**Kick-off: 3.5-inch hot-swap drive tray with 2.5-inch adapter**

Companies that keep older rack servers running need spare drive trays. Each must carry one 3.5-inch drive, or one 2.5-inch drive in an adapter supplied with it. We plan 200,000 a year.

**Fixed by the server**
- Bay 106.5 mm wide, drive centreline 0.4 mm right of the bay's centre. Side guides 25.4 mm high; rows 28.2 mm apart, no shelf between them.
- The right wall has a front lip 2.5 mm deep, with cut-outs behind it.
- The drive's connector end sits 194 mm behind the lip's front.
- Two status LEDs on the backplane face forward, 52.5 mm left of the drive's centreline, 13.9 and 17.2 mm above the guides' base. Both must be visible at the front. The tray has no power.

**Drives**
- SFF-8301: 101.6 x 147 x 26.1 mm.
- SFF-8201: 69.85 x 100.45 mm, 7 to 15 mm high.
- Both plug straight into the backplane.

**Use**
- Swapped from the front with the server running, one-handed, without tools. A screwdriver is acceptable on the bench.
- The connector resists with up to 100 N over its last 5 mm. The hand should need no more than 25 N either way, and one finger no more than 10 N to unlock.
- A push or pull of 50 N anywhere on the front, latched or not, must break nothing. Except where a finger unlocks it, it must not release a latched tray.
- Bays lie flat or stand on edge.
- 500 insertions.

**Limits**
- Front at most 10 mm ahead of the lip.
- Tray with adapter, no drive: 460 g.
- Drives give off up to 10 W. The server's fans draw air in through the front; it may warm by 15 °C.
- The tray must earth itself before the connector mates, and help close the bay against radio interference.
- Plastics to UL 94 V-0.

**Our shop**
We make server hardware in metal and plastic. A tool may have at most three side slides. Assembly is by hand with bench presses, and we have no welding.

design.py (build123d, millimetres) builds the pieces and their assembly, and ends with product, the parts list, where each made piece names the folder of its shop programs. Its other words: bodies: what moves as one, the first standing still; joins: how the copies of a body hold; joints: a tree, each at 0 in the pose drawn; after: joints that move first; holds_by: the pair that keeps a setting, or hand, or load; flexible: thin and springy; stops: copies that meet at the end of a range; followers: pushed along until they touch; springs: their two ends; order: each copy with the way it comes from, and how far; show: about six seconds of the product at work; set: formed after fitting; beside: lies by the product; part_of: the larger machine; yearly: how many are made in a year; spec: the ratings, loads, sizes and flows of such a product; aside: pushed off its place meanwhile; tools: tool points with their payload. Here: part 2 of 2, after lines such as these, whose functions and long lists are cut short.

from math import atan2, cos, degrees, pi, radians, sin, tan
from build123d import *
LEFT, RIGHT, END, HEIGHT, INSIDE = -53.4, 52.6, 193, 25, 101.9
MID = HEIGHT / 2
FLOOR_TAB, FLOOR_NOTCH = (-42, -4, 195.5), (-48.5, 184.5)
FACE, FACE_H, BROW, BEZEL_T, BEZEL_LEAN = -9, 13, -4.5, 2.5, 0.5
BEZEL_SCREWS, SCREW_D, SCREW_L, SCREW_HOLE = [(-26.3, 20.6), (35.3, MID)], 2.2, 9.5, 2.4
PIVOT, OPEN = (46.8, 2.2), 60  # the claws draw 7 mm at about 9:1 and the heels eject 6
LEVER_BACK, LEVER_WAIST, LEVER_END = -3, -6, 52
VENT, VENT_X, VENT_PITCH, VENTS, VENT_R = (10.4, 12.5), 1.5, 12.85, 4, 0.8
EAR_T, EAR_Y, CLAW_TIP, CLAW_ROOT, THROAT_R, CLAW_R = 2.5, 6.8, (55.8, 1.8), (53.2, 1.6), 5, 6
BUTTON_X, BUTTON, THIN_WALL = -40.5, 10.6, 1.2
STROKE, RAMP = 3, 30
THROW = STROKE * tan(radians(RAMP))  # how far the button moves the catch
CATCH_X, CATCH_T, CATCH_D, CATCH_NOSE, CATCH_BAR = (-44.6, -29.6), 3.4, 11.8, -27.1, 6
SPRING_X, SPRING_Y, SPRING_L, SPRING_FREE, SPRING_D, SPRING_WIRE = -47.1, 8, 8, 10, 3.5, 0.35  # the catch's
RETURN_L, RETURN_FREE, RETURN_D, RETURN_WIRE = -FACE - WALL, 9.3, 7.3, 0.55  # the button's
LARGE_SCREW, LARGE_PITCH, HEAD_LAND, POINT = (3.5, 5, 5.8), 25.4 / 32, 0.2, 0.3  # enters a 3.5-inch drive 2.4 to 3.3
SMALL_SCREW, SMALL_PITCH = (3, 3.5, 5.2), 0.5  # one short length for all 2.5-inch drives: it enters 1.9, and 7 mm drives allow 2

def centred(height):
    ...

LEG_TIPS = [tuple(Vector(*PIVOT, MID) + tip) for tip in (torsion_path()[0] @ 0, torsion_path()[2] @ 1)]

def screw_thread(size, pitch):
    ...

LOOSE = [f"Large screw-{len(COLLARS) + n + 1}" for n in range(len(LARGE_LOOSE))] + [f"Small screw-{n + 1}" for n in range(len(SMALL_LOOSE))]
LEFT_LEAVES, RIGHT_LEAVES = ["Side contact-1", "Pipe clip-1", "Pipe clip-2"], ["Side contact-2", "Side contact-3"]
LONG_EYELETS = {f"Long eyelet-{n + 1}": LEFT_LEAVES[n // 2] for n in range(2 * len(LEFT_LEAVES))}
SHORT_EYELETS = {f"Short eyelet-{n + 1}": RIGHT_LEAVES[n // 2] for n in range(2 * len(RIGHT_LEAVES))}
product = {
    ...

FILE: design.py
    "pieces": {
        "Frame": {"folder": "frame", "material": "zinc", "finish": "zinc", "set": True},
        "Floor": {"folder": "floor", "material": "steel DC01", "finish": "black paint"},
        "Finger strip": {"folder": "finger_strip", "material": "stainless spring steel 301", "finish": "stainless steel", "flexible": True},
        "Side contact": {"folder": "side_contact", "material": "stainless spring steel 301", "finish": "stainless steel", "flexible": True},
        "Light pipe": {"folder": "light_pipe", "material": "PC V0", "finish": "clear"},
        "Pipe clip": {"folder": "pipe_clip", "material": "stainless spring steel 301", "finish": "stainless steel"},
        "Bezel": {"folder": "bezel", "material": "PC-ABS V0", "finish": "black plastic"},
        "Button": {"folder": "button", "material": "PC-ABS V0", "finish": "#262626 plastic"},
        "Button spring": {"folder": "button_spring", "material": "spring steel", "finish": "steel"},
        "Catch": {"folder": "catch", "material": "PBT V0", "finish": "black plastic"},
        "Catch spring": {"folder": "catch_spring", "material": "spring steel", "finish": "steel"},
        "Lever": {"folder": "lever", "material": "zinc", "finish": "#303030 paint"},
        "Pivot pin": {"folder": "pivot_pin", "material": "cold-heading steel C10C", "finish": "nickel", "set": True},
        "Lever spring": {"folder": "lever_spring", "material": "spring steel", "finish": "steel"},
        "Adapter": {"folder": "adapter", "material": "galvanised steel DX51D", "finish": "zinc steel"},
        "Long eyelet": {"bought": "tubular rivet DIN 7340 A 2 x 0.2 x 3", "material": "brass", "finish": "nickel", "grams": 0.04, "set": True},
        "Short eyelet": {"bought": "tubular rivet DIN 7340 A 2 x 0.2 x 2.5", "material": "brass", "finish": "nickel", "grams": 0.03, "set": True},
        "Bezel screw": {"bought": f"TAPPING {SCREW_D}x{SCREW_L}"},
        "Small screw": {"bought": "countersunk screw M3 x 3.5, small head, cross recess", "material": "steel", "finish": "zinc steel", "grams": 0.25,
                        "threads": screw_thread(SMALL_SCREW, SMALL_PITCH)},
        "Large screw": {"bought": "countersunk screw 6-32 UNC x 5 mm, small head, cross recess", "material": "steel", "finish": "zinc steel", "grams": 0.4,
                        "threads": screw_thread(LARGE_SCREW, LARGE_PITCH)},
    },

    "bodies": {"tray": ["Frame-1"], "lever": ["Lever-1", "Pivot pin-1"], "button": ["Button-1"], "catch": ["Catch-1"]},
    "joins": [["Frame-1", "Floor-1", "stake"], ["Pivot pin-1", "Lever-1", "stake"],
              *([eyelet, held, "stake"] for eyelet, leaf in (LONG_EYELETS | SHORT_EYELETS).items() for held in (leaf, "Frame-1"))],
    "joints": [
        {"name": "button", "type": "slide", "on": "tray", "moves": "button", "at": [BUTTON_X, FACE, MID], "axis": [0, 1, 0], "range": [0, STROKE]},
        {"name": "catch", "type": "slide", "on": "tray", "moves": "catch", "at": [BUTTON_X, CATCH_D / 2, MID], "axis": [-1, 0, 0], "range": [0, THROW]},
        {"name": "lever", "type": "hinge", "on": "tray", "moves": "lever", "at": [*PIVOT, MID], "axis": [0, 0, 1], "range": [0, OPEN],
         "after": {"button": STROKE}, "holds_by": ["Catch-1", "Lever-1"]}],  # only opening needs the button
    "stops": [{"joint": "button", "at": 0, "between": ["Button-1", "Bezel-1"]}, {"joint": "button", "at": STROKE, "between": ["Button-1", "Frame-1"]},
              {"joint": "catch", "at": 0, "between": ["Catch-1", "Frame-1"]}, {"joint": "lever", "at": OPEN, "between": ["Lever-1", "Frame-1"]}],
    "followers": [{"joint": "catch", "between": ["Catch-1", "Button-1", "Lever-1"], "toward": -1}],
    "springs": [{"copy": "Catch spring-1", "from": ["tray", [SPRING_X, SPRING_Y, MID]], "to": ["catch", [SPRING_X + SPRING_L, SPRING_Y, MID]]},
                {"copy": "Button spring-1", "from": ["tray", [BUTTON_X, 0, MID]], "to": ["button", [BUTTON_X, -RETURN_L, MID]]},
                {"copy": "Lever spring-1", "from": ["tray", LEG_TIPS[0]], "to": ["lever", LEG_TIPS[1]]}],
    "order": [
        {"put": ["Frame-1"]},
        {"put": ["Floor-1"], "from": [0, 0, 1], "travel": 30},
        {"put": ["Light pipe-1", "Light pipe-2"], "from": [-1, 0, 0], "travel": 15},
        {"put": LEFT_LEAVES, "from": [-1, 0, 0], "travel": 10},
        {"put": [*LONG_EYELETS], "from": [-1, 0, 0], "travel": 10},
        {"put": RIGHT_LEAVES, "from": [1, 0, 0], "travel": 10},
        {"put": [*SHORT_EYELETS], "from": [1, 0, 0], "travel": 10},
        {"put": ["Finger strip-1"], "from": [0, 0, 1], "travel": 25},
        {"group": "latch", "steps": [{"put": ["Catch-1"]}, {"put": ["Catch spring-1"], "from": [-1, 0, 0], "travel": 15}]},
        {"put": ["@latch"], "from": [0, -1, 0], "travel": 25},
        {"group": "front", "steps": [{"put": ["Bezel-1"]}, {"put": ["Button-1"], "from": [0, 1, 0], "travel": 30},
                                     {"put": ["Button spring-1"], "from": [0, 1, 0], "travel": 30}]},
        {"put": ["@front"], "from": [0, -1, 0], "travel": 35},
        {"put": ["Bezel screw-1", "Bezel screw-2"], "from": [0, 1, 0], "travel": 20},
        {"put": ["Lever spring-1"], "from": [0, -1, 0], "travel": 25},
        {"put": ["Lever-1"], "from": [0, -1, 0], "travel": 25, "aside": {"Catch-1": [-THROW, 0, 0]}},
        {"put": ["Pivot pin-1"], "from": [0, 0, 1], "travel": 30},
        {"put": ["Adapter-1"], "from": [0, 0, 1], "travel": 30},
        {"put": ["Large screw-1", "Large screw-2"], "from": [-1, 0, 0], "travel": 10},
        {"put": ["Large screw-3"], "from": [1, 0, 0], "travel": 10},
        {"put": LOOSE, "from": [0, 0, 1], "travel": 10}],
    "show": [{"move": {"button": STROKE}, "seconds": 0.8}, {"move": {"lever": OPEN}, "seconds": 1.2}, {"move": {"button": 0}, "seconds": 0.8},
             {"move": {"lever": 6}, "seconds": 1.6}, {"move": {"lever": 0}, "seconds": 1.6}],
    "beside": LOOSE,
    "part_of": "rack server",
    "spec": {"mates": [["Frame-1", "drive 3.5 bay"], ["Adapter-1", "drive 2.5 bay"]],
             "swap": {"pull": [0, -1, 0], "grip": "Lever-1", "release": "button", "tools": False},
             "air": {"in": [0, -1, 0], "watts": 10, "rise": 15},
             "size": [None, FLOOR_TAB[2] - FACE, None], "grams": 410,
             "loads": [{"on": "Lever-1", "newtons": 50, "way": [0, -1, 0], "at": [VENT_X, LEVER_WAIST, MID]}, {"joint": "lever", "newtons": 50},
                       *({"on": "Lever-1", "newtons": 50, "way": [0, 1, 0], "at": [*CLAW_ROOT, z]} for z in centred(HEIGHT - EAR_T)),
                       *({"on": "Lever-1", "newtons": 250, "way": [0, -1, 0], "at": [*PIVOT, z]} for z in centred(HEIGHT - EAR_T))]},
}
